**Kick-off: UV disinfection robot**

A hospital group wants a self-driving robot that disinfects rooms with UV-C lamps between patients. Its own cleaners will run the machines and its own workshop will repair them, so it pays for every hour of downtime. We plan 400 a year.

**Ratings, as agreed:** 24 V, 1,890 W with the lamps lit, 2 hours a charge, 1.5 m/s, IP20.

**Light:** all round, from at most 0.75 m to at least 1.4 m above the floor.

**Getting about:** at most 720 mm wide, 1,000 long and 1,900 high, and 160 kg, for its doors and lifts. It must turn on the spot within a 1.2 m circle, speed up on a 5% ramp and keep driving over the foot of a 1:12 ramp. Floors are often freshly mopped (friction 0.3). From full speed it must stop within 2 m, also down a wet 5% ramp.

**People:** staff start the treatment from outside the closed door. Anyone who still walks in may receive at most 10 J/m² at 1 m, of a daily limit of 60. The robot must stand a 150 N push at the top of the lamps from any side, and a 200 N blow on its emergency stop.

**Docks:** the group's wall docks stay. Their two contacts are 72 mm apart, 95 mm above the floor, and charge 24 V batteries at up to 32 A. The robot's own contacts must be dead when it is away from the dock.

**Repairs:** one person changes a lamp in 15 minutes. Batteries, fuses and computer are replaced without disturbing the lamps.

**Cost:** 14,000 dollars a robot ex works, with at most 60,000 for all tooling.

We have machining, sheet metal, welding, coating, plastics and electronics assembly in house, and regular suppliers for castings, forgings, mouldings, extrusions, springs, rubber and printed parts.

---

**What 1,890 W leaves for light**

Computer, sensors and drives need about 150 W. The other 1,740 W passes an inverter (90%) and lamp ballasts (92%), which leaves 1,440 W: eight 180 W amalgam lamps. Four lamps of 360 W would give the same power, but one failure would then darken a quarter of the room instead of an eighth. The glass runs from 679 to 1,582 mm above the floor. The lamps stand on a 260 mm circle round an eight-sided mirror column, 192 across its flats, with one flat behind each lamp.

Two hours take 3.78 kWh. Four 24 V, 40 Ah packs would hold 3.84, but the cut-off at 21 V leaves about 5 Ah in them: 1.97 h when new, and less with age. So the packs are of 50 Ah and hold 4.8 kWh, in cases 200 mm high, as taller ones would leave no room for their plugs. One large battery would weigh 38 kg; a 9.5 kg pack can be lifted out by one person.

**Turning on the spot without hanging a wheel**

A steered axle cannot turn in place, so two driven wheels stand on one line near the middle, 445 mm apart, with four castors at the corners. If the drives were rigid, they would lose the floor at the foot of a 1:12 ramp: with the castors trailing at 315 mm ahead and 295 behind, the gap is 315 × 295 / 610 / 12 = 12.7 mm. Springing the castors instead would let the tower sway. So each drive sits on a welded steel arm that swings 10 mm up and 15 down at the wheel.

The spring gives 4.3 N/mm × 52 mm = 224 N. Its lever is 250 mm against the wheel's 180, so it puts 310 N on the wheel, and the drive's own weight makes that about 360 N. At the ramp's foot 255 N remain.

**Torque at each wheel**

Speeding up on a 5% ramp takes 74 N for the slope, about 22 N of rolling drag and 65 N for acceleration: 161 N, or 5.0 N m a wheel. A 250 W motor at 3,500 rpm gives 0.68 N m; through 15:1 at 90% that is 9.2 N m and 1.53 m/s on a 125 mm wheel. Just before its upper stop the wheel carries about 443 N, 35.5 mm outside the outer bearing. That bends the 17 mm shaft with 33 MPa and loads the bearing with 1.6 kN. If the wheel also slides sideways at a friction of 0.6, 266 N at 62.5 mm raise this to 67 MPa, or 88 MPa where the shaft steps down to 14 mm, and the bearing's load to 2.8 kN. At the top of a ramp up to 740 N can rest on the wheel for a moment; without sliding, that gives 54 MPa and 2.6 kN. The notch at the step is not in these stresses; it and the gearbox's allowed radial load have to be checked with its maker. At the 20 N m peak the key presses on the aluminium hub with about 110 MPa (2.9 kN on 2 × 13 mm).

**A tall tower on a narrow base**

With the castors swung inward the support line is 220 mm from the middle. The robot goes over at 1,481 N × 0.22 / 1.63 = 200 N at the upper lamp plate. With the castors 30 mm further in it would be 173 N, and a mass 25 mm off to one side would use up the margin over 150 N; that is why the base is 700 mm wide. Outside the walls the 8 mm base plate carries the castors alone: 740 N on a wheel swung outward, 65 mm out, bends it with about 50 MPa. The drive springs carry half the weight, so the robot starts to lean at about 103 N. Stiffer springs would grip better but lean sooner.

The mast is a 90 × 5 aluminium tube, welded to two flanges. The 150 N push stresses it with only 6 MPa and bends it 0.7 mm. The load goes on through a welded steel frame into a 5 mm S355 deck. The deck's hatches weaken it beside the frame bolts; I estimate 85 MPa there, to be tested.

**Finding people, and going dark**

One laser scanner cannot see behind the robot, so two of 270° hang at opposite corners and look through a slot round the body. They guard the path. Four radars look through the plastic covers for people, and a safety controller puts the lamps out within 0.2 s. About 500 W of UV-C from 0.9 m tubes gives some 45 W/m² at 1 m beside their middle, so that costs 9 J/m². The operator hangs the tablet on the shut door and starts from there; the lamps strike only after an 8 s warning in which the radars find nobody.

**Covers that open round a standing tower**

A one-piece hood would have to pass the 312 mm cap and all the lamps. I part it through the tower's middle instead: the hood draws off forward, the collar backward, and the grey rear cover slides off after two screws. Hood and collar close on a ring that stays on the tower.

At 400 a year, injection moulds for covers this size would break the 60,000 dollar limit. The covers are vacuum formed in ASA, 3 mm thick, and 5 mm for the skirt that meets beds and doors. This asks for 3 to 4° of draft and round edges, and puts bosses on separate bonded blocks.

**Metalwork and small pieces**

Chassis, drive arms and frame are laser-cut steel; the battery wells, the four long chassis walls and the frame's legs are bent too. Tenons locate the chassis plates for welding, so the fixture stays simple. Brackets and hatch lids are aluminium sheet. Hubs, pins and lamp holders are turned. Only the treads and the silicone sleeve rings need moulds of their own among the small parts. Gearmotors, castors, batteries, lamps, quartz sleeves, scanners, radars and power electronics are bought.

**Heavy current below, lamp leads above**

Each pack has a 40 A fuse beside a battery isolator, behind a window in the right wall. The lamp feed carries 1,740 / 21 = 83 A on 35 mm², behind 125 A. The lamps have all four pins at the foot, so no wire climbs the tower. The hood's buttons share one harness with one plug. A diode and a contactor in series keep the dock contacts dead. Two fans blow filtered air into the chassis, so leaks blow outward.

**Building it up, and getting back in**

The order is chassis, drives, castors, base electrics and batteries, skirt and sensors, deck, lamp supply, frame, mast, mirrors, lamps, cap, covers. For a lamp, four screws free the cap and the lamp lifts out of its sleeve. For a battery, the rear cover, then the hood or the collar, one hatch lid and one strap come off. The base board and contactors lie beside the packs and are reached through the packs' hatches, so the packs must come out first; that is the price of a low, heavy base.

**Against the brief**

- Size: met, 700 wide, 902 long, 1,710 high. Mass: about 151 kg of 160, to be confirmed by the packs' weight. Turning circle: met, 1.06 m.
- Light: met, 0.68 to 1.58 m. Voltage and power: met, 24 V and 1,890 W.
- Two hours: met. The cut-off at 21 V leaves about 5 of the packs' 200 Ah: 195 Ah × 24 V / 1,890 W = 2.48 h when new, and 2 h until they have lost 18%.
- Speed: met at 24 V, 1.53 m/s; near the 21 V cut-off it isn't shown, and needs the motor's speed curve. 5% ramp: met, 9.2 against 5.0 N m, and 0.3 × 720 = 216 N of wet grip against 161 N. 1:12 foot: met, 13.6 of 15 mm with the castors swung furthest apart, where 148 N of wet grip remain against 145 N for the whole robot on the slope. At the ramp's top the drives reach their upper stops, and a pair of castors lifts briefly.
- Stopping: to be tested. Braking unloads the drives to 665 N, which gives 1.3 m/s², or 0.83 down the wet ramp. With 0.12 s of response that is about 1.6 m, and 1.85 m if the brakes must do it. The scanners' field is set to 2 m ahead, as 1.9 m would not cover that and their own error of about 0.1 m.
- 150 N push: to be tested. The robot leans from 103 N and goes over at 200 N if its mass is centred; 55 mm off to one side would use up the margin. The lean itself (15 mm over 443) shifts the mass by 3.4% of its height, so its centre must be worked out before release.
- 200 N on the stop, IP20 and the 10 J/m² dose (9 estimated): to be tested. Above 50 W/m² at 1 m, the lamps must go out faster.
- Start from outside the door: met, with the tablet.
- Dock: met, contacts 72 apart at 95 mm, dead when away; the 32 A pass a 40 A fuse and a 50 A diode and contactor.
- Lamp in 15 minutes: to be tested. A lamp drawn straight up needs about 2.65 m of headroom.
- Batteries, fuses and computer with the lamps in place: met.
- Cost: not costed. Formed covers, laser-cut sheet and few moulds serve it, but the sums against 14,000 dollars a robot and 60,000 for tooling are still to be done before release.

design.py (build123d, millimetres) builds the pieces and their assembly, and ends with product, the parts list, where each made piece names the folder of its shop programs. Its other words: bodies: what moves as one, the first standing still; joins: how the copies of a body hold; joints: a tree, each at 0 in the pose drawn; stops: copies that meet at the end of a range; couples: gears, screws, belts and cables; rolls: how it runs on the floor; springs: their two ends; order: each copy with the way it comes from, and how far; show: about six seconds of the product at work; along: threaded on before the wire is fixed; yearly: how many are made in a year; spec: the ratings, loads, sizes and flows of such a product; drives: what moves each axis; tools: tool points with their payload; unit: two parts of one bought reducer or screw; harnesses: wires and cables with their ends, holds and runs, cut to length. Part 1 of 4:

FILE: design.py
"""UV-C disinfection robot: a lamp tower on a differential-drive base. +y is forward, the origin lies under the drive axle."""
from functools import cache
from math import atan2, copysign, cos, degrees, hypot, radians, sin, tan

from build123d import *


# ---- Covers
WALL, SKIRT_WALL = 3, 5  # formed ASA
DRAFT, BLEND = 4, 5
SLOPE = 10  # of the hood's top, its seam and the cap
CLEARANCE, SKIRT_TOP, COVER_FOOT = 50, 183, 210
SKIRT_DRAFT, SKIRT_EDGE = 4, 12
SKIRT_REAR, SKIRT_FRONT, SKIRT_END = -430, 445, 345
SKIRT_HALF_REAR, SKIRT_HALF_FRONT, SKIRT_CORNER = 357, 283, 80
ARCH_Y, ARCH_TOP, ARCH_R = 224, 150, 25
APRON_HALF, APRON_DEPTH, APRON_CORNER = 150, 46, 100
INLET_X, INLET_Z, INLET_W, INLET_H, INLET_SCREW_X = -188, 150, 28, 24, 20
COVER_HALF, COVER_REAR, COVER_TOP, COVER_CORNER, COVER_BEVEL, EAVES_EDGE, COVER_EDGE = 275, -413, 555, 42, 15, 14, 10
SWELL_X, SWELL_REAR, SWELL_FRONT, SWELL_TOP, SWELL_CORNER, SWELL_EDGE = 294, -429, 467, 336, 58, 12
SWELL_FADE_SIDE, SWELL_FADE_REAR, SWELL_FADE_HOOD = -30, -170, 105
SEAM_Z, SEAM_FOOT_Y, SEAM_KNEE_Y, SEAM_R, SEAM_GAP = 508, 58, 168, 32, 1.5
HOOD_REAR_Y, HOOD_FRONT_Y = -20, 194  # centres of its round ends
HOOD_TOP, HOOD_EDGE = 601, 10
BEVEL_R, BEVEL_REAR, BEVEL_FRONT, BEVEL_RISE, BEVEL_ANGLE = 251, -14, 210, 28, 30
PLATEAU_Z, PLATEAU_R, PLATEAU_ANGLE = 631, 160, 54
PARTING_GAP = 0.4  # hood and collar meet flush beside the tower, and close on the plateau ring from lamp to lamp
PLATEAU_RING_T, PLATEAU_FLANK, PLATEAU_LEAD_IN, PLATEAU_SCREW_HOLE = 8, 80, 1.5, 5
LAP_W, LAP_T, LAP_BOND, LAP_CLEAR, LAP_LEAD_IN, LAP_LEAD_ANGLE = 30, 2.4, 0.1, 2, 1.2, 15
OPENING_R = 228  # in the rear cover, under the hood
POCKET_V, POCKET_W, POCKET_L, POCKET_DEPTH = 308, 222, 138, 10
BUTTON_X, BUTTON_V, BUTTON_HOLE = 134, 336, 22.5  # IEC 60947-5-1 D22
COVER_SCREW_X, COVER_SCREW_Z = 174, 364
WINDOW_Z, CAMERA_WINDOW = 267, (104, 70)
CAP_Z, CAP_R, CAP_MID, CAP_BEVEL, CAP_EDGE, CAP_DRAFT = 1620, 156, 68, 20, 14, 3

BEZEL_FRONT, BEZEL_RIM = 472, 4
TABLET = (210, 124, 8)
HANGER_T, TABLET_PAD, TABLET_PAD_Y, SOCKET_FLANGE_D, DISC_D = 1, (140, 34, 2), 39, 28, 36
USB_PORT = (6.5, 8.3, 2.5)  # USB-C
HOOK_W, HOOK_H, HOOK_L = 70, 27, 14  # two fingers go under it
BLOCK_IN, BLOCK_H, BLOCK_L, PEG_X, COVER_BLOCK_Y, HOOD_BLOCK_Y = 239, 20, 25, 249, 100, 140
NOSE_BLOCK_ANGLE, PEG_BORE, PEG_LEAD_IN = 30, 6.5, 15

# ---- Tower
TOWER_Y = 18
LAMPS, LAMP_CIRCLE_R = 8, 130
COLUMN_AF, MIRROR_T = 192, 1
MIRROR_FOOT_GAP, MIRROR_HEAD_GAP = 0.5, 2  # the warm reflector grows upward, inside the cap
HOOD_LAMP_HOLE, HOOD_COLUMN_GAP = 39, 3
HOOD_SCREW_R, MIRROR_SCREW_OFF, MIRROR_SLOT_W, MIRROR_SLOT_L = 146, 28, 3.6, 10
GASKET_R, GASKET_T, GASKET_SQUEEZE, GASKET_POST_HOLE = 154, 2, 0.8, 9
LAMP_D, LAMP_CAP_D, LAMP_FOOT_TOP, LAMP_HEAD_Z, LAMP_TOP, SPACER_Z, LAMP_RING_H = 19, 22, 679, 1582, 1611, 851, 6
SLEEVE_D, SLEEVE_WALL, SLEEVE_L = 30, 1.5, 1020
RING_HOLE, RING_D, RING_LIP, RING_MOUTH, RING_BEAD = 34, 38, 2, 32, 29.4
HOLDER_D, LOWER_HOLDER_H = 38, 36
SPIGOT_D, SPIGOT_PITCH, WIRE_BORE = 20, 1.5, 12
LINER_D, LINER_H, LINER_LIP, LINER_BORE = 34, 12, 1.5, 23
SOCKET_D, SOCKET_H = 26, 20  # G10q
HOOD_POST_H, LOWER_PLATE_R, LOWER_PLATE_T = 25, 155, 8
UPPER_PLATE_Z, UPPER_PLATE_R, UPPER_PLATE_T = 1628, 151, 6
MAST_D, MAST_WALL, FLANGE_T, MAST_BOLT_R = 90, 5, 10, 66
MAST_SEAT, MAST_SEAT_DEPTH, HEAD_BOLT_R, ACCESS_D = 90.4, 5, 78, 20
DOWEL_TIGHT, DOWEL_FREE, MAST_EARTH_AT = 5.97, 6.2, (0, -89)
CAP_SCREW_R, CAP_BLOCK_W, CAP_BLOCK_H, CAP_BLOCK_IN, INSERT_D = 138, 24, 10, 10, 5
PAD_W, PAD_T, FRAME_T, FRAME_TOP_X, FRAME_FOOT_X, FRAME_TOE_X = 160, 10, 4, 70, 150, 200
FRAME_BOLT_X, FRAME_BOLT_Y, FRAME_WEB_Y = 181, 55, 74

# ---- Chassis
MID_Y = 20  # the waist is symmetric about this
WAIST_X, WAIST_Y, WAIST_CORNER, WAIST_T, WAIST_FLANGE = 205, 365, 80, 3, 32
BASE_Z, BASE_T, BASE_HALF, BASE_REAR, BASE_FRONT = 155, 8, 277, -385, 424
DECK_Z, DECK_T, DECK_HALF = 347, 5, 245
BAFFLE, BAFFLE_AT = (22, 410, 10), (-251, -125)
HATCH_Y, HATCH_W, HATCH_L, LID_T, LID_HALF, LID_SCREW_X = 206, 246, 278, 6, 140, 132
WING_X, WING_L, WING_RIM = -186, 178, 14  # the front hatch runs on over the computer
LID_CLEAR, DRIVER_HOLE = 2, 10
MOTOR_WAY, GLAND, GLAND_CORNER = (164, 24, 10), (184, 22, 6), 5
DECK_NUT_OUT, SIDE_NUTS, END_NUTS, DRIVER_WAY = 19, (-150, -40, 40, 150), (-60, 60), 16
TENON_W, TENON_H, TENON_PLAY, WALL_TENON_W, WALL_TENON_HOLE = 20, 6, 0.2, 8, 8.7  # they locate each piece in the base plate for welding
SIDE_TENON_X, END_TENON_X, CORNER_TENON_X = 270, 80, 35
WELL_Y, WELL_W, WELL_L, WELL_T, WELL_GAP = 200, 190, 274, 3, 0.2
BATTERY, FOAM_T, WALL_FOAM = (88, 260, 200), 5, 6
STRAP_W, STRAP_T, STRAP_SCREW_X, STRAP_FOAM = 100, 2, 108, 6
SCANNER_OFF, SCANNER_Z, SCANNER_H, SCANNER_BACK, SCANNER_PLUG_Z = 57, 165, 152, 55, 235
SCANNER_SLOT, SCANNER_SEAL = (74, 36), (90, 52, 6)
BRACKET_T, BRACKET_SCREW_X, BRACKET_SCREW_Z, SCANNER_SCREW_X, SCANNER_SCREW_Z = 3, 22, 336, 30, 280
CAMERA, CAMERA_BACK, CAMERA_Z, CAMERA_SCREW_X, CAMERA_BRACKET_W = (90, 25, 25), 428, 275, 22.5, 64
UPWARD_BACK, UPWARD_Z, UPWARD_TILT = 426, 232, 35  # the second camera sees from 6 to 64 degrees above the level: the tower's whole height from 0.7 m ahead
LIGHT_Z, LIGHT_H, LIGHT_DEPTH, SIDE_LIGHT_L, END_LIGHT_L, LIGHT_LEAD, LIGHT_HOLE = 197, 22, 9, 560, 240, 12, 16
POWER_BUTTON_Z, RELEASE_BUTTON_X = 186, -32
SKIRT_SCREW_OUT, SKIRT_SCREW_X, SKIRT_SCREW_YS = 27, 100, (-180, 90, 255)
SKIRT_SCREWS = ([(s * (WAIST_X + SKIRT_SCREW_OUT), y) for s in (-1, 1) for y in SKIRT_SCREW_YS]
                + [(s * SKIRT_SCREW_X, MID_Y - WAIST_Y - SKIRT_SCREW_OUT) for s in (-1, 1)])
APRON_SCREWS = [(s * SKIRT_SCREW_X, MID_Y + WAIST_Y + SKIRT_SCREW_OUT) for s in (-1, 1)]
SPACER_D = 14
CONTACT_W, CONTACT_TOP, CONTACT_H, CONTACT_T, CONTACT_Y = 130, 125, 60, 22, 420
CONTACT_X, CONTACT_D, CONTACT_SCREW_Z = 36, 36, 18

# ---- Running gear
WHEEL_D, WHEEL_W, TRACK = 125, 32, 445
HUB_D, HUB_RECESS_D, HUB_RECESS, AXLE_D, KEY_W, KEY_L = 112, 60, 8, 14, 5, 18  # key to DIN 6885
TREAD_KEY_W, TREAD_KEY, TREAD_PEGS, TREAD_PEG_D, TREAD_PEG_R = 5, 8, 12, 5, 51.5
CASTOR_X, CASTOR_YS, CASTOR_TRAIL, CASTOR_HOLES, CASTOR_PLATE_T = 245, (340, -270), 25, (45, 75), 4  # swung inward, they still stand 440 apart
ARM_X, ARM_T = 194, 6
GEAR_RATIO, GEAR_PILOT, GEAR_BOLT_R = 15, 40, 26
PIVOT_Y, PIVOT_Z, PIVOT_X, PIVOT_D, PIVOT_TUBE_D, PIVOT_TUBE_L, BUSH_D, BUSH_FLANGE = 180, 50, 175, 12, 26, 58, 16, 2
CHEEK_T, CHEEK_PLAY, CLIP_PLAY = 6, 0.5, 0.8  # the clip's groove stays clear of the welded and coated cheeks
BUMP, DROOP = 3.2, 4.8  # 10 mm up and 15 down at the wheel; the foot of a 1:12 ramp takes 12.7
BUFFER_YS, BUFFER_GAPS, BUFFER_H = (-70, 235), (14.4, 5.6), 15
SPRING_X, SPRING_Y, SPRING_D, SPRING_WIRE, SPRING_FREE, SPRING_COILS = 163, -70, 40, 4, 143, 13  # 360 N on each wheel: half the weight on the two
TAB_Z, SEAT_T, SEAT_H = 52, 3, 14

# ---- Electrics
FUSE_X, FUSE_Y, FUSE_Z, FUSE_L, FUSE_H, FUSE_PITCH, FUSE_SCREWS = 150, -72, 257, 264, 78, 24, (190, 54)
FUSES = {"drive": -5, "inlet": -4, "control": -3, "battery 2": -2, "battery 1": -1, "battery 3": 2, "battery 4": 3, "dock": 4, "lamp": 5}  # in pitches
BUS_STUD, LOAD_STUD, MINUS_STUD = (-6, -27, 31), (-6, 3, 31), (6, 29, 17)  # the first two 30 apart, for fuses to ISO 8820-5 SF30
FUSE_BRACKET_L, FUSE_FOOT, FUSE_FOOT_HOLES = 216, 28, [(-17, -88), (-17, 88)]
FUSE_WINDOW, FUSE_WINDOW_Z, FUSE_COVER, FUSE_COVER_SCREWS = (272, 80), 259, (308, 96, 2), (290, 60)
ISOLATOR_AT, ISOLATOR_D, STUD_L, RING_T, PARTITION = (12, -11), 32, 10, 2, (2, 14)
FILTER, FILTER_T, FILTER_FRAME = (288, 96, 44), 8, 5
LUG_T = 4
CONTACTOR, CONTACTOR_ATS, CONTACTOR_LUGS = (48, 56, 55), [(144, -236), (158, 224)], [(-19, -22), (19, 22)]
DOCK_CONTACTOR, DOCK_CONTACTOR_AT, DOCK_CONTACTOR_LUGS = (52, 40, 45), (156, 274), [(-21, -14), (21, 14)]
SAFETY, SAFETY_AT, SAFETY_LUGS = (70, 110, 50), (157, 128), [(-20, -61), (20, 61)]
DIODE, DIODE_AT, DIODE_LUGS = (22, 44, 18), (58, -329), [(0, -28), (0, 28)]
DOCK_DIODE_AT = (82, 369)
CONVERTER, CONVERTER_Z, CONVERTER_LUGS = (74, 64, 32), 275, [(0, -38), (0, 38)]
RADAR, RADAR_ATS, RADAR_LUGS = (20, 60, 60), [(234, -75), (0, 403), (-218, -75), (0, -372)], [(0, -36), (0, 36)]  # right, front, left, rear
BRIDGE_Y, BRIDGE_X, BRIDGE_T, BRIDGE_FOOT, BRIDGE_FINGER, BRIDGE_ZS, BRIDGE_HOLES = 63, 55, 2, 18, 22, (205, 228, 251), [(-25, 11), (25, 11)]
CONTROLLER, CONTROLLER_AT, CONTROLLER_LUGS = (92, 124, 36), (-151, 22), [(x, y) for x in (-32, 32) for y in (-69, 69)]
COMPUTER, COMPUTER_AT, COMPUTER_LUGS = (50, 140, 90), (-156, 197), [(0, -77), (0, 77)]
BALLAST, BALLAST_XS, BALLAST_Y, BALLAST_LUGS = (70, 200, 70), (-120, -40, 40, 120), -225, [(0, -108), (0, 108)]
INVERTER, INVERTER_AT, INVERTER_LUGS = (270, 160, 88), (0, 208), [(x, y) for x in (-100, 100) for y in (-88, 88)]
ROUTER, ROUTER_AT, ROUTER_LUGS = (60, 80, 25), (-170, 232), [(0, -47), (0, 47)]
FAN, FAN_Y, FAN_Z, FAN_PITCH, FAN_HOLES, FAN_LEAD_Z = (80, 25), -64, 259, 128, 71.5, 238
AIR_WAY_D, AIR_WAY_X, GRILLE_BARS, GRILLE_BAR, GRILLE_PITCH = 76, 50, 6, 3, 11
DECK_GROMMETS, LID_GROMMET_AT, GROMMET_HOLE = [(168, 232), (166, 146)], (-163, 146), 36
WALL_GROMMET_X, WALL_GROMMET_Z = -95, 290
BASE_GROMMETS, BASE_GROMMET_HOLE = [(-CONTACT_X, 370), (CONTACT_X, 370), (-45, -330), (-122, -318)], 18
BOARD_T, BOARD_POST = 1.6, 8
BASE_BOARD, BASE_BOARD_AT = (70, 160), (-156, -165)
LAMP_BOARD, LAMP_BOARD_AT = (70, 140), (202, -245)


def tand(angle):
    return tan(radians(angle))


def polar(r, angle):
    return r * cos(radians(angle)), r * sin(radians(angle))


def ring(r, count, start=0):
    return [polar(r, start + 360 * i / count) for i in range(count)]


def sloped(z, y=0):
    """The plane through (0, y, z) that falls forward by SLOPE."""
    return Plane((0, y, z), x_dir=(1, 0, 0), z_dir=(0, *polar(1, 90 - SLOPE)))


def outline(corners):
    """A face through corners (x, y) or (x, y, radius)."""
    with BuildSketch() as s:
        area = sum(a[0] * b[1] - a[1] * b[0] for a, b in zip(corners, corners[1:] + corners[:1]))
        Polygon(*[c[:2] for c in corners[::1 if area > 0 else -1]], align=None)
        for c in corners:
            if len(c) > 2 and c[2]:
                fillet(s.vertices().sort_by_distance((*c[:2], 0))[0], c[2])
    return s.sketch


def stadium(rear, front, r):
    with BuildSketch() as s:
        with Locations((0, (rear + front) / 2)):
            SlotCenterToCenter(front - rear, 2 * r, rotation=90)
    return s.sketch


def strip(line, t, r=None):
    """The section of a sheet folded along its middle line, with an inside radius r, or of one thickness."""
    line, sides, r = [Vector(*p) for p in line], {1: [], -1: []}, r or t
    ways = [(b - a).normalized() for a, b in zip(line, line[1:])]
    for point, a, b in zip(line, ways[:1] + ways, ways + ways[-1:]):
        out, turn = Vector(-a.Y - b.Y, a.X + b.X) * (t / 2 / (1 + a.dot(b))), a.cross(b).Z
        for s, corners in sides.items():
            corners.append((point.X + s * out.X, point.Y + s * out.Y, 0 if abs(turn) < 1e-6 else r if s * turn > 0 else r + t))
    return outline(sides[-1] + sides[1][::-1])


def grid(w, h):
    return [(x * w / 2, y * h / 2) for x in (-1, 1) for y in (-1, 1)]


def board_holes(size):
    return grid(size[0] - 10, size[1] - 10)


def shifted(spots, *centres):
    return [(x + u, y + v) for u, v in centres for x, y in spots]


def mound(corners, foot, top, draft, edge, inset, below):
    """A drafted block with a round top edge. inset shrinks it on all faces but its foot; below carries it on under its foot."""
    with BuildPart() as p:
        with BuildSketch(Plane.XY.offset(foot - below)):
            add(outline(corners))
            if inset or below:
                offset(amount=below * tand(draft) - inset / cos(radians(draft)))
        extrude(amount=top - inset - foot + below, taper=draft)
        if edge:
            fillet(p.faces().sort_by(Axis.Z)[-1].edges(), edge - inset)
    return p.part


def creases(part, above):
    """The sharp edges of a part that reach above a height."""
    sides = {}
    for face in part.faces():
        for edge in face.edges():
            sides.setdefault(edge, []).append(face)
    return [e for e, f in sides.items() if len(f) == 2 and e.bounding_box().max.Z > above
            and f[0].normal_at(e @ 0.5).get_angle(f[1].normal_at(e @ 0.5)) > 5]


UP = (Align.CENTER, Align.CENTER, Align.MIN)
DOWN = (Align.CENTER, Align.CENTER, Align.MAX)
SIDES = (-1, 1)
TOP = sloped(HOOD_TOP)
SEAM = sloped(SEAM_Z)
BEVEL_RUN = BEVEL_RISE / tand(BEVEL_ANGLE)
STOP_PLACE = TOP.location * Pos(0, BEVEL_FRONT + BEVEL_R - BEVEL_RUN / 2, -BEVEL_RISE / 2) * Rot(-BEVEL_ANGLE, 0, 0)
BUTTON_PLACES = [TOP.location * Pos(s * BUTTON_X, BUTTON_V) for s in (-1, 1)]
POCKET_PLACE = TOP.location * Pos(0, POCKET_V, -POCKET_DEPTH)
COVER_SCREW_PLACES = [Pos(s * COVER_SCREW_X, COVER_REAR + (COVER_SCREW_Z - COVER_FOOT) * tand(DRAFT), COVER_SCREW_Z) * Rot(90 - DRAFT, 0, 0) for s in (-1, 1)]
INLET_PLACE = Pos(INLET_X, SKIRT_REAR + (INLET_Z - CLEARANCE) * tand(SKIRT_DRAFT), INLET_Z) * Rot(90 - SKIRT_DRAFT, 0, 0)
INLET_SCREW_PLACES = [INLET_PLACE * Pos(s * INLET_SCREW_X, 0) for s in SIDES]
LAMP_SPOTS = ring(LAMP_CIRCLE_R, LAMPS)
HOOD_SCREWS = ring(HOOD_SCREW_R, LAMPS, 180 / LAMPS)
SEAM_KNEE = (SEAM_KNEE_Y, SEAM_Z - SEAM_KNEE_Y * tand(SLOPE))
SEAM_LEAN = (SEAM_KNEE_Y - SEAM_FOOT_Y) / (SEAM_KNEE[1] - COVER_FOOT)
BEHIND_SEAM = [(SEAM_FOOT_Y - 40 * SEAM_LEAN, COVER_FOOT - 40), (*SEAM_KNEE, SEAM_R), (-500, SEAM_Z + 500 * tand(SLOPE)), (-500, COVER_FOOT - 40)]
SKIRT_PLAN = [(-SKIRT_HALF_REAR, SKIRT_REAR, SKIRT_CORNER), (SKIRT_HALF_REAR, SKIRT_REAR, SKIRT_CORNER),
              (SKIRT_HALF_FRONT, SKIRT_FRONT, APRON_CORNER), (-SKIRT_HALF_FRONT, SKIRT_FRONT, APRON_CORNER)]
ARCH = [(ARCH_Y, 0), (ARCH_Y, ARCH_TOP, ARCH_R), (SKIRT_FRONT, ARCH_TOP), (SKIRT_FRONT, 0)]
CONTACT_NOTCH = [(-CONTACT_W / 2 - 1, 0), (-CONTACT_W / 2 - 1, CONTACT_TOP + 1, 6), (CONTACT_W / 2 + 1, CONTACT_TOP + 1, 6), (CONTACT_W / 2 + 1, 0)]
BASE_TOP, DECK_TOP, AXLE_Z = BASE_Z + BASE_T, DECK_Z + DECK_T, WHEEL_D / 2
CORNER_X, CORNER_Y = WAIST_X - WAIST_CORNER / 2, WAIST_Y - WAIST_CORNER / 2
WALL_SHORT = 2 * WAIST_T * tand(22.5) + 0.1  # the walls meet at their inner edges
SCANNER_OUT = hypot(SCANNER_OFF, SCANNER_OFF)
SIDE_LEAD_X, END_LEAD_X = SIDE_LIGHT_L / 2 - LIGHT_LEAD, END_LIGHT_L / 2 - LIGHT_LEAD
BATTERY_Z = CLEARANCE + WELL_T + FOAM_T
BATTERY_TOP = BATTERY_Z + BATTERY[2]
STRAP_Z = BATTERY_TOP + STRAP_FOAM * 2 / 3
WELLS = [(0, MID_Y + s * WELL_Y) for s in SIDES]
CASTORS = [(s * CASTOR_X, y) for y in CASTOR_YS for s in SIDES]
CASTOR_BOLTS = shifted(grid(*CASTOR_HOLES), *CASTORS)
CONTACT_Z = CONTACT_TOP - CONTACT_H / 2
SPACER_H = SKIRT_TOP - SKIRT_WALL - BASE_TOP
HUB_Z = TRACK / 2 - WHEEL_W / 2 - ARM_X  # from the gearhead's face
CHEEK_IN = PIVOT_TUBE_L / 2 + BUSH_FLANGE + CHEEK_PLAY
PIN_GRIP = 2 * (CHEEK_IN + CHEEK_T) + CLIP_PLAY
SPRING_Z = TAB_Z + ARM_T + SEAT_T
SPRING_L = BASE_Z - SEAT_T - SPRING_Z
LOWER_PLATE_TOP = PLATEAU_Z - PLATEAU_RING_T - HOOD_POST_H
LAP_TOP = PLATEAU_Z - WALL - 1
PAD_Z = LOWER_PLATE_TOP - LOWER_PLATE_T - PAD_T
MAST_H = UPPER_PLATE_Z - LOWER_PLATE_TOP
LAMP_Z = LOWER_PLATE_TOP + LOWER_HOLDER_H - LINER_H
LAMP_RING_D = SLEEVE_D - 2 * SLEEVE_WALL - 0.6
MAST_BOLTS, MAST_DOWELS, HEAD_BOLTS = ring(MAST_BOLT_R, 6, 15), ring(MAST_BOLT_R, 2, 45), ring(HEAD_BOLT_R, 6, 45)
MIRROR_SCREW_ANGLES = (0, 135, 180, 315)
CAP_BLOCK_ANGLES = [a + s * 180 / LAMPS for a in (0, 180) for s in SIDES]
CAP_SCREWS = [polar(CAP_SCREW_R, a) for a in CAP_BLOCK_ANGLES]
SHELF_SCREWS = (shifted(CONTACTOR_LUGS, *CONTACTOR_ATS) + shifted(DOCK_CONTACTOR_LUGS, DOCK_CONTACTOR_AT) + shifted(CONTROLLER_LUGS, CONTROLLER_AT)
                + shifted(COMPUTER_LUGS, COMPUTER_AT) + shifted(SAFETY_LUGS, SAFETY_AT) + shifted([lug[::-1] for lug in DIODE_LUGS], DIODE_AT, DOCK_DIODE_AT)
                + shifted(FUSE_FOOT_HOLES, (FUSE_X, FUSE_Y)))
BRIDGE_SCREWS = [(x, MID_Y + s * (BRIDGE_Y - y)) for s in SIDES for x, y in BRIDGE_HOLES]
DECK_SCREWS = ([(s * (WAIST_X + DECK_NUT_OUT), MID_Y + y) for s in SIDES for y in SIDE_NUTS]
               + [(x, MID_Y + s * (WAIST_Y + DECK_NUT_OUT)) for s in SIDES for x in END_NUTS])
FRAME_BOLTS = shifted(grid(2 * FRAME_BOLT_X, 2 * FRAME_BOLT_Y), (0, TOWER_Y))
BALLAST_SCREWS = shifted(BALLAST_LUGS, *[(x, BALLAST_Y) for x in BALLAST_XS])
INVERTER_SCREWS, ROUTER_SCREWS = shifted(INVERTER_LUGS, INVERTER_AT), shifted(ROUTER_LUGS, ROUTER_AT)
LID_TOP = DECK_TOP + LID_T
REAR_LID_SCREWS = [(s * x, y) for x, y in ((80, -338), (LID_SCREW_X, -80)) for s in SIDES]
FRONT_LID_SCREWS = [(s * 100, 378) for s in SIDES] + [(WING_X - WING_RIM / 2, 116), (LID_SCREW_X, 106)]
LID_OFF = PAD_W / 2 + LID_CLEAR  # from the tower's middle: both lids rise past its frame
DRIVER_HOLES = (shifted(board_holes(BASE_BOARD)[:2], BASE_BOARD_AT) + shifted(CONTACTOR_LUGS[1:], CONTACTOR_ATS[0]) + shifted(SAFETY_LUGS[1:], SAFETY_AT)
                + shifted(DOCK_CONTACTOR_LUGS[1:], DOCK_CONTACTOR_AT))
FANS = [(FAN_Y - MID_Y + s * FAN_PITCH / 2, FAN_Z) for s in SIDES]  # along the left wall, and high
FAN_SCREWS = shifted(grid(FAN_HOLES, FAN_HOLES), *FANS)
FAN_LEAD_AT = (FAN_Y - MID_Y, FAN_LEAD_Z)
AIR_WAYS = [(s * AIR_WAY_X, TOWER_Y) for s in SIDES]
RADAR_SCREWS = [spot for i, at in enumerate(RADAR_ATS) for spot in shifted([lug[::-1 if i % 2 else 1] for lug in RADAR_LUGS], at)]
CONVERTER_SCREWS = [(y, CONVERTER_Z) for _, y in CONVERTER_LUGS]
UPWARD_PLACE = Pos(0, UPWARD_BACK - MID_Y - WAIST_Y, UPWARD_Z) * Rot(UPWARD_TILT - 90, 0, 0)  # from the front wall
STUDS = [(FUSE_PITCH * way + x, y, z) for way in FUSES.values() for x, y, z in (BUS_STUD, LOAD_STUD, MINUS_STUD)]
TREAD_PEG_SPOTS = ring(TREAD_PEG_R, TREAD_PEGS, 180 / TREAD_PEGS)
ANGLE_Y = COVER_REAR + (DECK_TOP + 1 - COVER_FOOT) * tand(DRAFT) + (WALL + 1) / cos(radians(DRAFT))
ANGLE_HOLES = [(0, 22), (0, 38)]
ANGLE_SCREWS = shifted(ANGLE_HOLES, *[(s * COVER_SCREW_X, ANGLE_Y) for s in SIDES])
EARTH_SCREWS = [(-196, -110), (196, -110)]
SOCKET_SCREW_PLACE = Pos(HOLDER_D / 2, 0, LOWER_HOLDER_H - LINER_H - SOCKET_H / 2) * Rot(0, 90, 0)


# ======== Covers: each is its outer form less the same form one wall smaller, which is the forming tool

def skirt_form(inset=0, below=0):
    return mound(SKIRT_PLAN, CLEARANCE, SKIRT_TOP, SKIRT_DRAFT, SKIRT_EDGE, inset, below)


def skirt_window():
    """The opening for the waist and the rear scanner."""
    with BuildSketch() as s:
        with Locations((0, MID_Y - WAIST_Y - 2)):
            RectangleRounded(2 * WAIST_X + 4, 2 * WAIST_Y + 40, 4, align=(Align.CENTER, Align.MIN))
        with Locations((CORNER_X + SCANNER_OFF, MID_Y - CORNER_Y - SCANNER_OFF)):
            Circle(48)
    return s.sketch


def make_skirt():
    with BuildPart() as p:
        add(skirt_form())
        add(skirt_form(SKIRT_WALL, 1), mode=Mode.SUBTRACT)
        split(bisect_by=Plane.XZ.offset(-SKIRT_END))
        extrude(Plane.XY.offset(SKIRT_TOP) * skirt_window(), 2 * SKIRT_WALL, both=True, mode=Mode.SUBTRACT)
        extrude(Plane.YZ * outline(ARCH), SKIRT_HALF_REAR, both=True, mode=Mode.SUBTRACT)
        with BuildSketch(Plane.XZ.offset(-SKIRT_REAR)):
            with Locations((INLET_X, INLET_Z)):
                RectangleRounded(INLET_W, INLET_H, 4)
        extrude(amount=-20, mode=Mode.SUBTRACT)
        with Locations(*[(x, y, SKIRT_TOP) for x, y in SKIRT_SCREWS]):
            Hole(2.75, 2 * SKIRT_WALL)
        with Locations(*INLET_SCREW_PLACES):
            Hole(1.7, 2 * SKIRT_WALL)
    return p.part


def make_apron():
    with BuildPart() as p:
        top, front = SKIRT_TOP - SKIRT_WALL / 2, SKIRT_FRONT - SKIRT_WALL / 2
        section = strip([(SKIRT_FRONT - APRON_DEPTH, top), (front - (top - CLEARANCE) * tand(SKIRT_DRAFT), top), (front, CLEARANCE)], SKIRT_WALL, SKIRT_EDGE - SKIRT_WALL)
        extrude(Plane.YZ * section, APRON_HALF, both=True)
        face = Pos(0, front, CLEARANCE) * Rot(90 + SKIRT_DRAFT, 0, 0) * Pos(0, -CLEARANCE)
        extrude(face * outline(CONTACT_NOTCH), SKIRT_WALL, both=True, mode=Mode.SUBTRACT)
        with Locations(*[(x, y, SKIRT_TOP) for x, y in APRON_SCREWS]):
            Hole(2.75, 2 * SKIRT_WALL)
    return p.part


def rear_cover_form(inset=0, below=0):
    nose, flush = SEAM_KNEE_Y + 60, COVER_HALF - 1
    eaves = COVER_TOP - COVER_BEVEL
    plan = lambda less: [(s * (COVER_HALF - less), y, COVER_CORNER) for s, y in ((-1, COVER_REAR + less), (1, COVER_REAR + less), (1, nose - less), (-1, nose - less))]
    swell = [(SWELL_FADE_REAR - 40, COVER_REAR + 3, 30), (SWELL_X, SWELL_REAR, SWELL_CORNER), (flush - 2, SWELL_FADE_SIDE + 40, 30), (SWELL_FADE_REAR - 40, SWELL_FADE_SIDE + 40, 30)]
    with BuildPart() as p:
        add(mound(plan(0), COVER_FOOT, COVER_TOP, DRAFT, 0, inset, below))
        # The bevel round the deck runs out where that falls toward the seam
        add(mound(plan((eaves - COVER_FOOT) * tand(DRAFT)), eaves, COVER_TOP + 1, 90 - BEVEL_ANGLE, 0, inset, eaves), mode=Mode.INTERSECT)
        fillet([edge for edge in creases(p.part, SWELL_TOP) if edge.center().Z < eaves + 1], EAVES_EDGE - inset)
        split(bisect_by=SEAM.offset(-SEAM_GAP - 0.5 - inset), keep=Keep.BOTTOM)
        fillet(p.edges().group_by(Axis.Z)[-1].sort_by(Axis.Y)[-1], 300 - inset)
        fillet(creases(p.part, SWELL_TOP), COVER_EDGE - inset)
        add(mound(swell, COVER_FOOT, SWELL_TOP, DRAFT, SWELL_EDGE, inset, below))
        fillet(creases(p.part, COVER_FOOT + 1), BLEND + inset)
    return p.part


def cover_side():
    """The rear cover seen from the side, one gap behind the hood's edge."""
    tip = outline(BEHIND_SEAM).bounding_box().max.X - SEAM_GAP
    foot = SEAM_FOOT_Y - SEAM_GAP * hypot(1, SEAM_LEAN)
    top = lambda y: SEAM_Z - SEAM_GAP / cos(radians(SLOPE)) - y * tand(SLOPE)
    return [(foot - 40 * SEAM_LEAN, COVER_FOOT - 40), (tip, COVER_FOOT + (tip - foot) / SEAM_LEAN), (tip, top(tip), SEAM_R - SEAM_GAP), (-500, top(-500)), (-500, COVER_FOOT - 40)]


def cover_opening():
    """The deck is cut away under the hood; toward the knee only the side walls stay."""
    with BuildSketch() as s:
        add(stadium(HOOD_REAR_Y, HOOD_FRONT_Y, OPENING_R))
    return s.sketch


def make_rear_cover():
    with BuildPart() as p:
        add(rear_cover_form())
        add(rear_cover_form(WALL, 1), mode=Mode.SUBTRACT)
        extrude(Plane.YZ * outline(cover_side()), SKIRT_HALF_REAR, both=True, mode=Mode.INTERSECT)
        extrude(Plane.XY.offset(SWELL_TOP) * cover_opening(), COVER_TOP, mode=Mode.SUBTRACT)
        with Locations(*COVER_SCREW_PLACES):
            Hole(2.75, 2 * WALL)
    return p.part


@cache
def hood_form(inset=0, below=0):
    with BuildPart() as bevel:
        run_out = 80
        r = BEVEL_R + run_out / tand(BEVEL_ANGLE) - inset / sin(radians(BEVEL_ANGLE))
        with BuildSketch(Plane(TOP.from_local_coords((0, BEVEL_REAR)), TOP.x_dir, -TOP.y_dir)) as section:
            Polygon((0, -600), (r, -600), (r, -BEVEL_RISE - run_out), (r - (BEVEL_RISE + run_out - inset) / tand(BEVEL_ANGLE), -inset), (0, -inset), align=None)
        revolve(axis=Axis(TOP.from_local_coords((0, BEVEL_REAR)), -TOP.z_dir), revolution_arc=180)
        mirror(about=Plane(TOP.from_local_coords((0, (BEVEL_REAR + BEVEL_FRONT) / 2)), z_dir=TOP.y_dir))
        for half in (section.sketch, section.sketch.mirror(Plane.YZ)):
            extrude(half, BEVEL_FRONT - BEVEL_REAR, dir=TOP.y_dir)
    with BuildPart() as plateau:
        r, high = PLATEAU_R - inset * tand(PLATEAU_ANGLE / 2), 90
        with Locations((0, TOWER_Y, PLATEAU_Z - inset - high / 2)):
            Cone(r + high / tand(PLATEAU_ANGLE), r, high)
        fillet(plateau.edges().sort_by(Axis.Z)[-1], HOOD_EDGE - inset)
    with BuildPart() as pocket:
        with BuildSketch(Plane(POCKET_PLACE).offset(-inset)):
            grow = inset * tand(40)
            RectangleRounded(POCKET_W + 2 * grow, POCKET_L + 2 * grow, 18 + grow)
        extrude(amount=POCKET_DEPTH + 2, taper=-10)
        fillet(pocket.faces().sort_by(Axis(TOP.origin, TOP.z_dir))[0].edges(), 5 + inset)
    swell = [(0, SWELL_FADE_HOOD - 40, 30), (0, SWELL_FRONT, 30), (-SWELL_X, SWELL_FRONT, SWELL_CORNER), (3 - COVER_HALF, SWELL_FADE_HOOD - 40, 30)]
    with BuildPart() as p:
        r = COVER_HALF + below * tand(DRAFT) - inset / cos(radians(DRAFT))
        extrude(Plane.XY.offset(COVER_FOOT - below) * stadium(HOOD_REAR_Y, HOOD_FRONT_Y, r), 500, taper=DRAFT)
        add(bevel.part, mode=Mode.INTERSECT)
        fillet(creases(p.part, SWELL_TOP), HOOD_EDGE - inset)
        add(pocket.part, mode=Mode.SUBTRACT)
        fillet(creases(p.part, SWELL_TOP), 6 - inset)
        add(plateau.part)
        add(mound(swell, COVER_FOOT, SWELL_TOP, DRAFT, SWELL_EDGE, inset, below))
        fillet(creases(p.part, COVER_FOOT + 1), BLEND + inset)
    return p.part


def octagon(across, r):
    with BuildSketch() as s:
        RegularPolygon(across / 2, LAMPS, major_radius=False, rotation=180 / LAMPS)
        fillet(s.vertices(), r)
    return s.sketch


def plateau_core(less, flank):
    """The lamp circle, with a straight flank past the outside of each diagonal lamp."""
    with BuildSketch() as s:
        Circle(LAMP_CIRCLE_R - less)
        Rectangle(2 * (LAMP_SPOTS[1][0] - less) + HOOD_LAMP_HOLE, 2 * flank)
    return s.sketch


def tower_opening():
    """No part of its edge lies behind a lamp holder, so that the hood draws off forward and the collar backward."""
    with BuildSketch() as s:
        add(plateau_core(0, LAMP_SPOTS[1][1]))
        with Locations(*LAMP_SPOTS):
            Circle(HOOD_LAMP_HOLE / 2)
    return s.sketch


def hood_shell(side):
    """The white shell ahead of the tower's middle (1), or behind it (-1)."""
    with BuildPart() as p:
        add(hood_form())
        add(hood_form(WALL, 1), mode=Mode.SUBTRACT)
        extrude(Plane.YZ * outline(BEHIND_SEAM), SKIRT_HALF_REAR, both=True, mode=Mode.SUBTRACT)
        with BuildSketch(Plane((0, TOWER_Y, PLATEAU_Z))):
            add(tower_opening())
            with Locations(*HOOD_SCREWS):
                Circle(2.25)
        extrude(amount=WALL + 1, both=True, mode=Mode.SUBTRACT)
        split(bisect_by=Plane((0, TOWER_Y, 0), z_dir=(0, side, 0)).offset(PARTING_GAP / 2))
    return p.part


def make_hood():
    with BuildPart() as p:
        add(hood_shell(1))
        with Locations(STOP_PLACE, POCKET_PLACE, *BUTTON_PLACES):
            Hole(BUTTON_HOLE / 2, 2 * WALL)
        with BuildSketch(Plane.XZ.offset(-HOOD_FRONT_Y - COVER_HALF)):
            with Locations((0, WINDOW_Z)):
                RectangleRounded(*CAMERA_WINDOW, 12)
        extrude(amount=30, mode=Mode.SUBTRACT)
    return p.part


def make_collar():
    return hood_shell(-1)


def plateau_spigot():
    with BuildSketch() as s:
        add(plateau_core(PARTING_GAP, PLATEAU_FLANK))
        fillet([v for v in s.vertices() if 1 < abs(v.Y) < PLATEAU_FLANK - 1], 6)
    return s.sketch


def make_plateau_ring():
    """Stays on the tower. Hood and collar slide into its rebate, and are screwed through it to the posts."""
    with BuildPart() as p:
        Cylinder(GASKET_R, PLATEAU_RING_T - WALL, align=UP)
        chamfer(p.edges().sort_by(Axis.Z)[-1], PLATEAU_LEAD_IN)
        extrude(plateau_spigot(), PLATEAU_RING_T)
        extrude(octagon(COLUMN_AF + 2 * HOOD_COLUMN_GAP, 6), PLATEAU_RING_T, mode=Mode.SUBTRACT)
        for size, spots in ((HOOD_LAMP_HOLE, LAMP_SPOTS), (PLATEAU_SCREW_HOLE, HOOD_SCREWS)):
            with Locations(*spots):
                Hole(size / 2)
    return p.part


def make_right_lap_strip():  # solvent-bonded into the collar in a fixture; its free half keeps the hood's edge flush and closes the joint
    with BuildPart() as p:
        with Locations((GASKET_R + LAP_CLEAR, TOWER_Y, LAP_TOP)):
            Box(COVER_HALF, LAP_W, LAP_TOP - SEAM_Z - LAP_CLEAR, align=(Align.MIN, Align.CENTER, Align.MAX))
        add(hood_form(WALL + LAP_BOND), mode=Mode.INTERSECT)
        add(hood_form(WALL + LAP_BOND + LAP_T), mode=Mode.SUBTRACT)
        tip = Pos(COVER_HALF, TOWER_Y + LAP_W / 2, COVER_FOOT) * Rot(0, -DRAFT, 0) * Pos(-WALL - LAP_BOND - LAP_LEAD_IN, 0)
        split(bisect_by=Plane(tip * Rot(0, 0, LAP_LEAD_ANGLE) * Plane.YZ.location), keep=Keep.BOTTOM)
    return p.part


def make_left_lap_strip():
    with BuildPart() as p:
        mirror(make_right_lap_strip(), Plane.YZ)
    return p.part


def cap_form(inset=0, below=0):
    with BuildPart() as p:
        r, high = CAP_R + below * tand(CAP_DRAFT) - inset, 2 * CAP_MID
        with Locations((0, 0, high / 2 - below)):
            Cone(r, r - high * tand(CAP_DRAFT), high, rotation=(0, 0, 90))
        split(bisect_by=sloped(CAP_MID).offset(-inset), keep=Keep.BOTTOM)
        chamfer(creases(p.part, 10), CAP_BEVEL - inset * (1 - tand(22.5)))
        fillet(creases(p.part, 10), CAP_EDGE - inset)
    return p.part


def make_cap():
    with BuildPart() as p:
        add(cap_form())
        add(cap_form(WALL, 1), mode=Mode.SUBTRACT)
    return p.part


def make_camera_bezel():
    w, h = CAMERA_WINDOW
    face = Plane((0, BEZEL_FRONT, WINDOW_Z), x_dir=(1, 0, 0), z_dir=(0, -1, 0))
    with BuildPart() as p:
        with BuildSketch(face):
            RectangleRounded(w + 2 * BEZEL_RIM, h + 2 * BEZEL_RIM, 12 + BEZEL_RIM)
        extrude(amount=50)
        fillet(p.faces().sort_by(Axis.Y)[-1].edges(), 4)
        add(hood_form(), mode=Mode.SUBTRACT)
        with BuildSketch(face.offset(4)):
            RectangleRounded(w - 0.4, h - 0.4, 11.8)  # spigot
        extrude(amount=12)
        with BuildSketch(face):
            RectangleRounded(w - 4, h - 4, 10)
        extrude(amount=50, mode=Mode.SUBTRACT)
    return p.part


def block_section():
    wall = COVER_HALF - (DECK_TOP - COVER_FOOT) * tand(DRAFT) - WALL / cos(radians(DRAFT)) - PEG_X - 0.05
    return outline([(BLOCK_IN - PEG_X, -BLOCK_H / 2, 2), (wall, -BLOCK_H / 2, 1), (wall - BLOCK_H * tand(DRAFT), BLOCK_H / 2, 1), (BLOCK_IN - PEG_X, BLOCK_H / 2, 2)])


def seam_block(bore):  # bonded into its cover in a fixture; it rests on the deck
    with BuildPart() as p:
        extrude(block_section(), BLOCK_L / 2, both=True)
        Hole(bore / 2)
    return p.part


def make_cover_block():
    return seam_block(6)


def make_hood_block():
    """Its countersinks lead the rear cover's peg in, from whichever end faces it."""
    with BuildPart() as p:
        add(seam_block(PEG_BORE))
        with Locations(Plane.XY.offset(BLOCK_L / 2), Plane.YX.offset(BLOCK_L / 2)):
            CounterSinkHole(PEG_BORE / 2, PEG_LEAD_IN / 2, counter_sink_angle=90)
    return p.part


def make_cover_angle():
    with BuildPart() as p:
        extrude(Plane.YZ * strip([(48, 1), (0, 1), (24 * tand(DRAFT), 25)], 2), 18, both=True)
        with Locations(*ANGLE_HOLES):
            Hole(2.25)
        with Locations(Pos(-COVER_SCREW_X, -ANGLE_Y, -DECK_TOP) * COVER_SCREW_PLACES[1]):
            Hole(3.2, 8)
    return p.part


def make_hanger_plate():
    """Its hole centres the tablet on the socket. It clings to the magnet of the hanger which stays on the door; fingers under its hook lift the tablet out."""
    w, l, _ = TABLET
    back = -l / 2 - 1.5
    with BuildPart() as p:
        with BuildSketch():
            RectangleRounded(0.7 * w, l - 8, 5)
        extrude(amount=HANGER_T)
        extrude(Plane.YZ * strip([(0, HANGER_T / 2), (back, HANGER_T / 2), (back, HOOK_H), (back + HOOK_L, HOOK_H)], HANGER_T), HOOK_W / 2, both=True)
        fillet(p.edges().filter_by(Axis.Z).group_by(Axis.Z)[-1], 5)
        Hole(SOCKET_FLANGE_D / 2 + 0.5)
    return p.part


def make_tablet_pad():  # adhesive on both sides; the contact disc and its lead lie between the two
    return foam(*TABLET_PAD)


def make_air_baffle():  # in the rear cover, along the deck's edge; it keeps the warm air from the filter below it
    return foam(*BAFFLE)


def make_cap_block():  # bonded to the cap's wall in a fixture; it rests on the upper lamp plate
    wall = CAP_R - WALL - (UPPER_PLATE_Z + UPPER_PLATE_T + CAP_BLOCK_H - CAP_Z) * tand(CAP_DRAFT)
    with BuildPart() as p:
        with BuildSketch() as s:
            with Locations((-CAP_BLOCK_IN, 0)):
                Rectangle(CAP_R, CAP_BLOCK_W, align=(Align.MIN, Align.CENTER))
            with Locations(Pos(-CAP_SCREW_R, 0) * Rot(0, 0, 180)):
                Circle(wall, mode=Mode.INTERSECT)
            fillet(s.vertices(), 2)
        extrude(amount=CAP_BLOCK_H)
        Hole(INSERT_D / 2)
    return p.part


def diffuser_section():
    h, d = LIGHT_H / 2, LIGHT_DEPTH
    half = [(d, h - 2), (d - 2, h), (0, h), (0, h - 3.5), (1.5, h - 3.5), (1.5, h - 1.5), (d - 2.6, h - 1.5), (d - 1.5, h - 2.6)]
    return half + [(y, -z) for y, z in half[::-1]]


def diffuser(length):
    with BuildPart() as p:
        extrude(Plane.YZ * outline(diffuser_section()), length / 2, both=True)
    return p.part


def make_side_diffuser():
    return diffuser(SIDE_LIGHT_L)


def make_end_diffuser():
    return diffuser(END_LIGHT_L)

# ======== Chassis

def make_base_plate():
    with BuildPart() as p:
        with BuildSketch():
            half = [(BASE_HALF, BASE_REAR, 25), (BASE_HALF, BASE_FRONT - 30, 12), (APRON_HALF - 10, BASE_FRONT, 20)]
            add(outline(half + [(-x, y, r) for x, y, r in half[::-1]]))
            with Locations(*WELLS):
                RectangleRounded(WELL_W - 2 * WELL_T, WELL_L - 2 * WELL_T, 4, mode=Mode.SUBTRACT)
            RectangleRounded(*MOTOR_WAY, mode=Mode.SUBTRACT)  # motor leads
            with Locations(*BASE_GROMMETS):  # charging leads
                Circle(BASE_GROMMET_HOLE / 2, mode=Mode.SUBTRACT)
            # Mortises for the walls, the wells, the cheeks and the contact plate
            for walls, x in ((SIDE_WALLS, SIDE_TENON_X), (END_WALLS, END_TENON_X), (CORNER_WALLS, CORNER_TENON_X)):
                with Locations(*walls), Locations(*[(s * x, -WAIST_T / 2) for s in SIDES]):
                    Circle(WALL_TENON_HOLE / 2, mode=Mode.SUBTRACT)
            with Locations(*WELLS):
                Rectangle(TENON_W + TENON_PLAY, WELL_L + TENON_PLAY, mode=Mode.SUBTRACT)
            with Locations(*[(s * PIVOT_X, PIVOT_Y) for s in SIDES]), GridLocations(2 * CHEEK_IN + CHEEK_T, 0, 2, 1):
                Rectangle(CHEEK_T + TENON_PLAY, TENON_W + TENON_PLAY, mode=Mode.SUBTRACT)
            with Locations((0, CONTACT_Y - CHEEK_T)):
                Rectangle(2 * TENON_W + TENON_PLAY, TENON_W, align=(Align.CENTER, Align.MIN), mode=Mode.SUBTRACT)
        extrude(amount=BASE_T)
        for size, spots in ((3, shifted(board_holes(BASE_BOARD), BASE_BOARD_AT)), (4, SHELF_SCREWS + BRIDGE_SCREWS),
                            (5, SKIRT_SCREWS + APRON_SCREWS + [(s * SPRING_X, SPRING_Y) for s in SIDES]),
                            (6, [(s * (ARM_X + 1), y) for s in SIDES for y in BUFFER_YS] + shifted([(s * STRAP_SCREW_X, 0) for s in SIDES], *WELLS)),
                            (8, CASTOR_BOLTS)):
            with Locations(*spots):
                Hole(size / 2)
    return p.part


def make_battery_well():
    """Its walls meet edge to edge. The four corners with their bend reliefs, and the rim, are welded tight against floor dust and mop water."""
    high = BASE_Z - CLEARANCE
    with BuildPart() as p:
        for plane, span, width in ((Plane.XZ, WELL_W, WELL_L), (Plane.YZ, WELL_L, WELL_W)):
            half = (span - WELL_T) / 2
            extrude(plane * strip([(-half, high), (-half, WELL_T / 2), (half, WELL_T / 2), (half, high)], WELL_T), width / 2 - 2 * WELL_T, both=True)
            with BuildSketch(plane), Locations((-half, high), (half, high)):
                Rectangle(WELL_T, high - 2.5 * WELL_T, align=(Align.CENTER, Align.MAX))
            extrude(amount=width / 2 - WELL_T - WELL_GAP, both=True)
        with Locations((0, 0, high)), GridLocations(0, WELL_L - WELL_T, 1, 2):
            Box(TENON_W, WELL_T, TENON_H, align=UP)
    return p.part


def wall_tenons(x):
    with BuildPart() as p:
        with Locations(*[(s * x, -WAIST_T / 2, BASE_TOP) for s in SIDES]):
            Box(WALL_TENON_W, WAIST_T, TENON_H, align=DOWN)
    return p.part


def waist_wall(length, nuts, tenon_x, leads, screws):
    """Stands on the base plate with its outside at y = 0; the deck is screwed to its flange, which is notched over the skirt's screws."""
    top = DECK_Z - WAIST_T / 2
    with BuildPart() as p:
        extrude(Plane.YZ * strip([(-WAIST_T / 2, BASE_TOP), (-WAIST_T / 2, top), (WAIST_FLANGE, top)], WAIST_T), (length - WALL_SHORT) / 2, both=True)
        add(wall_tenons(tenon_x))
        with Locations(*[(x, DECK_NUT_OUT, top) for x in nuts]):
            Hole(4.35, WAIST_T)
        with Locations(Plane.XZ), Locations(*[(x, LIGHT_Z) for x in leads]):
            Hole(LIGHT_HOLE / 2, WAIST_T)
        with BuildSketch(Plane.XY.offset(DECK_Z)), Locations(*[(x, SKIRT_SCREW_OUT + DRIVER_WAY / 2) for x in screws]):
            SlotCenterToCenter(DRIVER_WAY, DRIVER_WAY, rotation=90)
        extrude(amount=-WAIST_T, mode=Mode.SUBTRACT)
    return p.part


def make_side_wall():
    """The fans blow in through its two grilles."""
    with BuildPart() as p:
        add(waist_wall(2 * (WAIST_Y - WAIST_CORNER), SIDE_NUTS, SIDE_TENON_X, (-SIDE_LEAD_X, SIDE_LEAD_X), [y - MID_Y for y in SKIRT_SCREW_YS]))
        with BuildSketch(Plane.XZ), Locations(*FANS):
            Circle(AIR_WAY_D / 2)
            with GridLocations(GRILLE_PITCH, 0, GRILLE_BARS, 1):
                Rectangle(GRILLE_BAR, AIR_WAY_D, mode=Mode.SUBTRACT)
        extrude(amount=WAIST_T, mode=Mode.SUBTRACT)
        for size, spots in ((4, FAN_SCREWS), (LIGHT_HOLE, [FAN_LEAD_AT])):
            with Locations(Plane.XZ), Locations(*spots):
                Hole(size / 2, WAIST_T)
    return p.part


def make_fuse_wall():
    """Every fuse is reached through its window, once the clear cover is off."""
    with BuildPart() as p:
        add(waist_wall(2 * (WAIST_Y - WAIST_CORNER), SIDE_NUTS, SIDE_TENON_X, [SIDE_LEAD_X], [MID_Y - y for y in SKIRT_SCREW_YS]))
        with BuildSketch(Plane.XZ), Locations((MID_Y - FUSE_Y, FUSE_WINDOW_Z)):
            RectangleRounded(*FUSE_WINDOW, 6)
        extrude(amount=WAIST_T, mode=Mode.SUBTRACT)
        with Locations(Plane.XZ), Locations(*shifted(grid(*FUSE_COVER_SCREWS), (MID_Y - FUSE_Y, FUSE_WINDOW_Z))):
            Hole(2, WAIST_T)
    return p.part


def make_fuse_cover():
    """The isolator's knob stands through it, so that all is switched off before it is unscrewed."""
    with BuildPart() as p:
        with BuildSketch():
            RectangleRounded(*FUSE_COVER[:2], 6)
        extrude(amount=FUSE_COVER[2])
        for size, spots in ((4.5, grid(*FUSE_COVER_SCREWS)), (ISOLATOR_D + 4, shifted([ISOLATOR_AT], (0, FUSE_Z - FUSE_WINDOW_Z)))):
            with Locations(*spots):
                Hole(size / 2)
    return p.part


def make_end_wall():
    with BuildPart() as p:
        add(waist_wall(2 * (WAIST_X - WAIST_CORNER), END_NUTS, END_TENON_X, (-END_LEAD_X, END_LEAD_X), (-SKIRT_SCREW_X, SKIRT_SCREW_X)))
        with Locations(Plane.XZ), Locations(*[(s * BRACKET_SCREW_X, BRACKET_SCREW_Z - 8) for s in SIDES]):
            Hole(2.7, WAIST_T)
        with Locations(Plane.XZ), Locations((WALL_GROMMET_X, WALL_GROMMET_Z)):
            Hole(GROMMET_HOLE / 2, WAIST_T)
    return p.part


def plain_corner():
    with BuildPart() as p:
        with Locations((0, -WAIST_T / 2, BASE_TOP)):
            Box(hypot(WAIST_CORNER, WAIST_CORNER) - WALL_SHORT, WAIST_T, DECK_Z - BASE_TOP - 1, align=UP)
        add(wall_tenons(CORNER_TENON_X))
    return p.part


def make_blank_wall():
    with BuildPart() as p:
        add(plain_corner())
        with Locations(Plane.XZ), Locations(*CONVERTER_SCREWS):
            Hole(2.7, WAIST_T)
    return p.part


def make_corner_wall():
    with BuildPart() as p:
        add(plain_corner())
        with BuildSketch(Plane.XZ):
            with Locations((0, SCANNER_PLUG_Z)):
                SlotOverall(*SCANNER_SLOT)
            with Locations(*[(s * BRACKET_SCREW_X, BRACKET_SCREW_Z) for s in SIDES]):
                Circle(2.7)
        extrude(amount=WAIST_T, mode=Mode.SUBTRACT)
    return p.part


def make_button_wall():
    with BuildPart() as p:
        add(plain_corner())
        with Locations(Plane.XZ), Locations((0, POWER_BUTTON_Z), (RELEASE_BUTTON_X, POWER_BUTTON_Z)):
            Hole(BUTTON_HOLE / 2, WAIST_T)
    return p.part


def make_contact_plate():
    with BuildPart() as p:
        with BuildSketch():
            add(outline([(-CONTACT_W / 2, -CONTACT_H / 2, 5), (CONTACT_W / 2, -CONTACT_H / 2, 5), (CONTACT_W / 2, BASE_Z - CONTACT_Z), (-CONTACT_W / 2, BASE_Z - CONTACT_Z)]))
            with Locations((0, BASE_Z - CONTACT_Z)):
                Rectangle(2 * TENON_W, 2 * TENON_H)
            with GridLocations(2 * CONTACT_X, 0, 2, 1), Locations((0, 12)):
                SlotOverall(60, 32, rotation=90, mode=Mode.SUBTRACT)
        extrude(amount=CHEEK_T)
        with GridLocations(0, 2 * CONTACT_SCREW_Z, 1, 2):
            Hole(2.5)
    return p.part


def make_contact_block():
    with BuildPart() as p:
        with BuildSketch():
            RectangleRounded(CONTACT_W, CONTACT_H, 6)
        extrude(amount=-CONTACT_T)
        with GridLocations(2 * CONTACT_X, 0, 2, 1):
            Hole(3.3)
        with GridLocations(0, 2 * CONTACT_SCREW_Z, 1, 2):
            CounterBoreHole(2.75, 5.5, 8)
    return p.part


def make_charge_contact():
    with BuildPart() as p:
        Cylinder(CONTACT_D / 2, 5, align=UP)
        Cylinder(3, CONTACT_T + 14, align=DOWN)
        chamfer(p.edges().sort_by(Axis.Z)[-1], 1)
        chamfer(p.edges().sort_by(Axis.Z)[0], 0.7)
    return p.part


def make_deck():
    """Stays on with the tower: batteries and base electrics leave by its hatches, and a driver reaches their outer screws through its small holes."""
    front = MID_Y + WAIST_Y + WAIST_FLANGE
    with BuildPart() as p:
        with BuildSketch() as plan:
            half = [(DECK_HALF, BASE_REAR - 5, 25), (DECK_HALF, 275, 30), (WAIST_X - WAIST_CORNER + 5, front, 30)]
            add(outline(half + [(-x, y, r) for x, y, r in half[::-1]]))
            with Locations(*[(0, MID_Y + s * HATCH_Y) for s in SIDES]):
                RectangleRounded(HATCH_W, HATCH_L, 10, mode=Mode.SUBTRACT)
            with Locations((0, COMPUTER_AT[1])):
                RectangleRounded(-WING_X, WING_L, 10, align=(Align.MAX, Align.CENTER), mode=Mode.SUBTRACT)
            fillet(plan.vertices().sort_by_distance((-HATCH_W / 2, COMPUTER_AT[1], 0))[:2], 6)
        extrude(amount=DECK_T)
        for size, spots in ((3, shifted(board_holes(LAMP_BOARD), LAMP_BOARD_AT)), (4, REAR_LID_SCREWS + FRONT_LID_SCREWS + RADAR_SCREWS + ANGLE_SCREWS + EARTH_SCREWS),
                            (6.6, DECK_SCREWS), (10.5, FRAME_BOLTS), (GROMMET_HOLE, DECK_GROMMETS), (AIR_WAY_D, AIR_WAYS), (DRIVER_HOLE, DRIVER_HOLES)):
            with Locations(*spots):
                Hole(size / 2)
    return p.part


def make_battery_strap():
    half = [(STRAP_SCREW_X + 11, STRAP_T / 2), (WELL_W / 2 - 2, STRAP_T / 2), (WELL_W / 2 - 2, STRAP_Z - BASE_TOP + STRAP_T / 2)]
    with BuildPart() as p:
        extrude(Plane.XZ * strip(half + [(-x, z) for x, z in half[::-1]], STRAP_T), STRAP_W / 2, both=True)
        with GridLocations(2 * STRAP_SCREW_X, 0, 2, 1):
            Hole(3.5, STRAP_T)
    return p.part


def foam(w, l, t):
    with BuildPart() as p:
        with BuildSketch():
            RectangleRounded(w, l, 5)
        extrude(amount=t)
    return p.part


def make_well_pad():
    return foam(2 * BATTERY[0], BATTERY[1] - 4, FOAM_T)


def make_wall_pad():
    return foam(2 * BATTERY[0] - 26, 70, WALL_FOAM)


def make_strap_pad():
    return foam(2 * BATTERY[0] - 6, STRAP_W - 4, STRAP_FOAM)


def seal_holes():
    """Place and diameter of the hole for each of a scanner's plugs."""
    return [(x, d) for x, _, d in SCANNER_SOCKETS.values()]


def make_scanner_seal():
    """Closes a corner wall's slot round the scanner's plugs."""
    with BuildPart() as p:
        add(foam(*SCANNER_SEAL))
        for x, d in seal_holes():
            with Locations((x, 0)):
                Hole(d / 2)
    return p.part


def sensor_bracket(width, top, step, foot, reach):
    with BuildPart() as p:
        near, far = BRACKET_T / 2, reach - BRACKET_T / 2
        extrude(Plane.YZ * strip([(near, top + 8), (near, step), (far, step), (far, foot)], BRACKET_T), width / 2, both=True)
        with Locations(Plane.XZ), Locations(*[(s * BRACKET_SCREW_X, top) for s in SIDES]):
            Hole(2.4, BRACKET_T)
    return p.part


def make_scanner_bracket():
    with BuildPart() as p:
        add(sensor_bracket(80, BRACKET_SCREW_Z, BRACKET_SCREW_Z - 17, SCANNER_SCREW_Z - 18, SCANNER_OUT - SCANNER_BACK))
        with Locations(Plane.XZ), Locations(*[(s * SCANNER_SCREW_X, SCANNER_SCREW_Z) for s in SIDES]):
            Hole(2.75, 50)
    return p.part


def make_camera_bracket():
    with BuildPart() as p:
        add(sensor_bracket(CAMERA_BRACKET_W, BRACKET_SCREW_Z - 8, BRACKET_SCREW_Z - 28, CAMERA_Z - 12, CAMERA_BACK - MID_Y - WAIST_Y - BRACKET_T))
        with Locations(Plane.XZ), Locations(*[(s * CAMERA_SCREW_X, CAMERA_Z) for s in SIDES]):
            Hole(1.7, 50)
    return p.part


def make_upward_bracket():
    """Lies under the camera bracket, on the same two screws."""
    foot, top, near = (UPWARD_PLACE * Pos(0, 12, -BRACKET_T / 2)).position, BRACKET_SCREW_Z - 8, BRACKET_T / 2
    with BuildPart() as p:
        extrude(Plane.YZ * strip([(near, top + 8), (near, foot.Z + (foot.Y - near) / tand(UPWARD_TILT)), (foot.Y, foot.Z)], BRACKET_T), CAMERA_BRACKET_W / 2, both=True)
        with Locations(Plane.XZ), Locations(*[(s * BRACKET_SCREW_X, top) for s in SIDES]):
            Hole(2.4, BRACKET_T)
        with Locations(UPWARD_PLACE), GridLocations(2 * CAMERA_SCREW_X, 0, 2, 1):
            Hole(1.7, 2 * BRACKET_T)
    return p.part
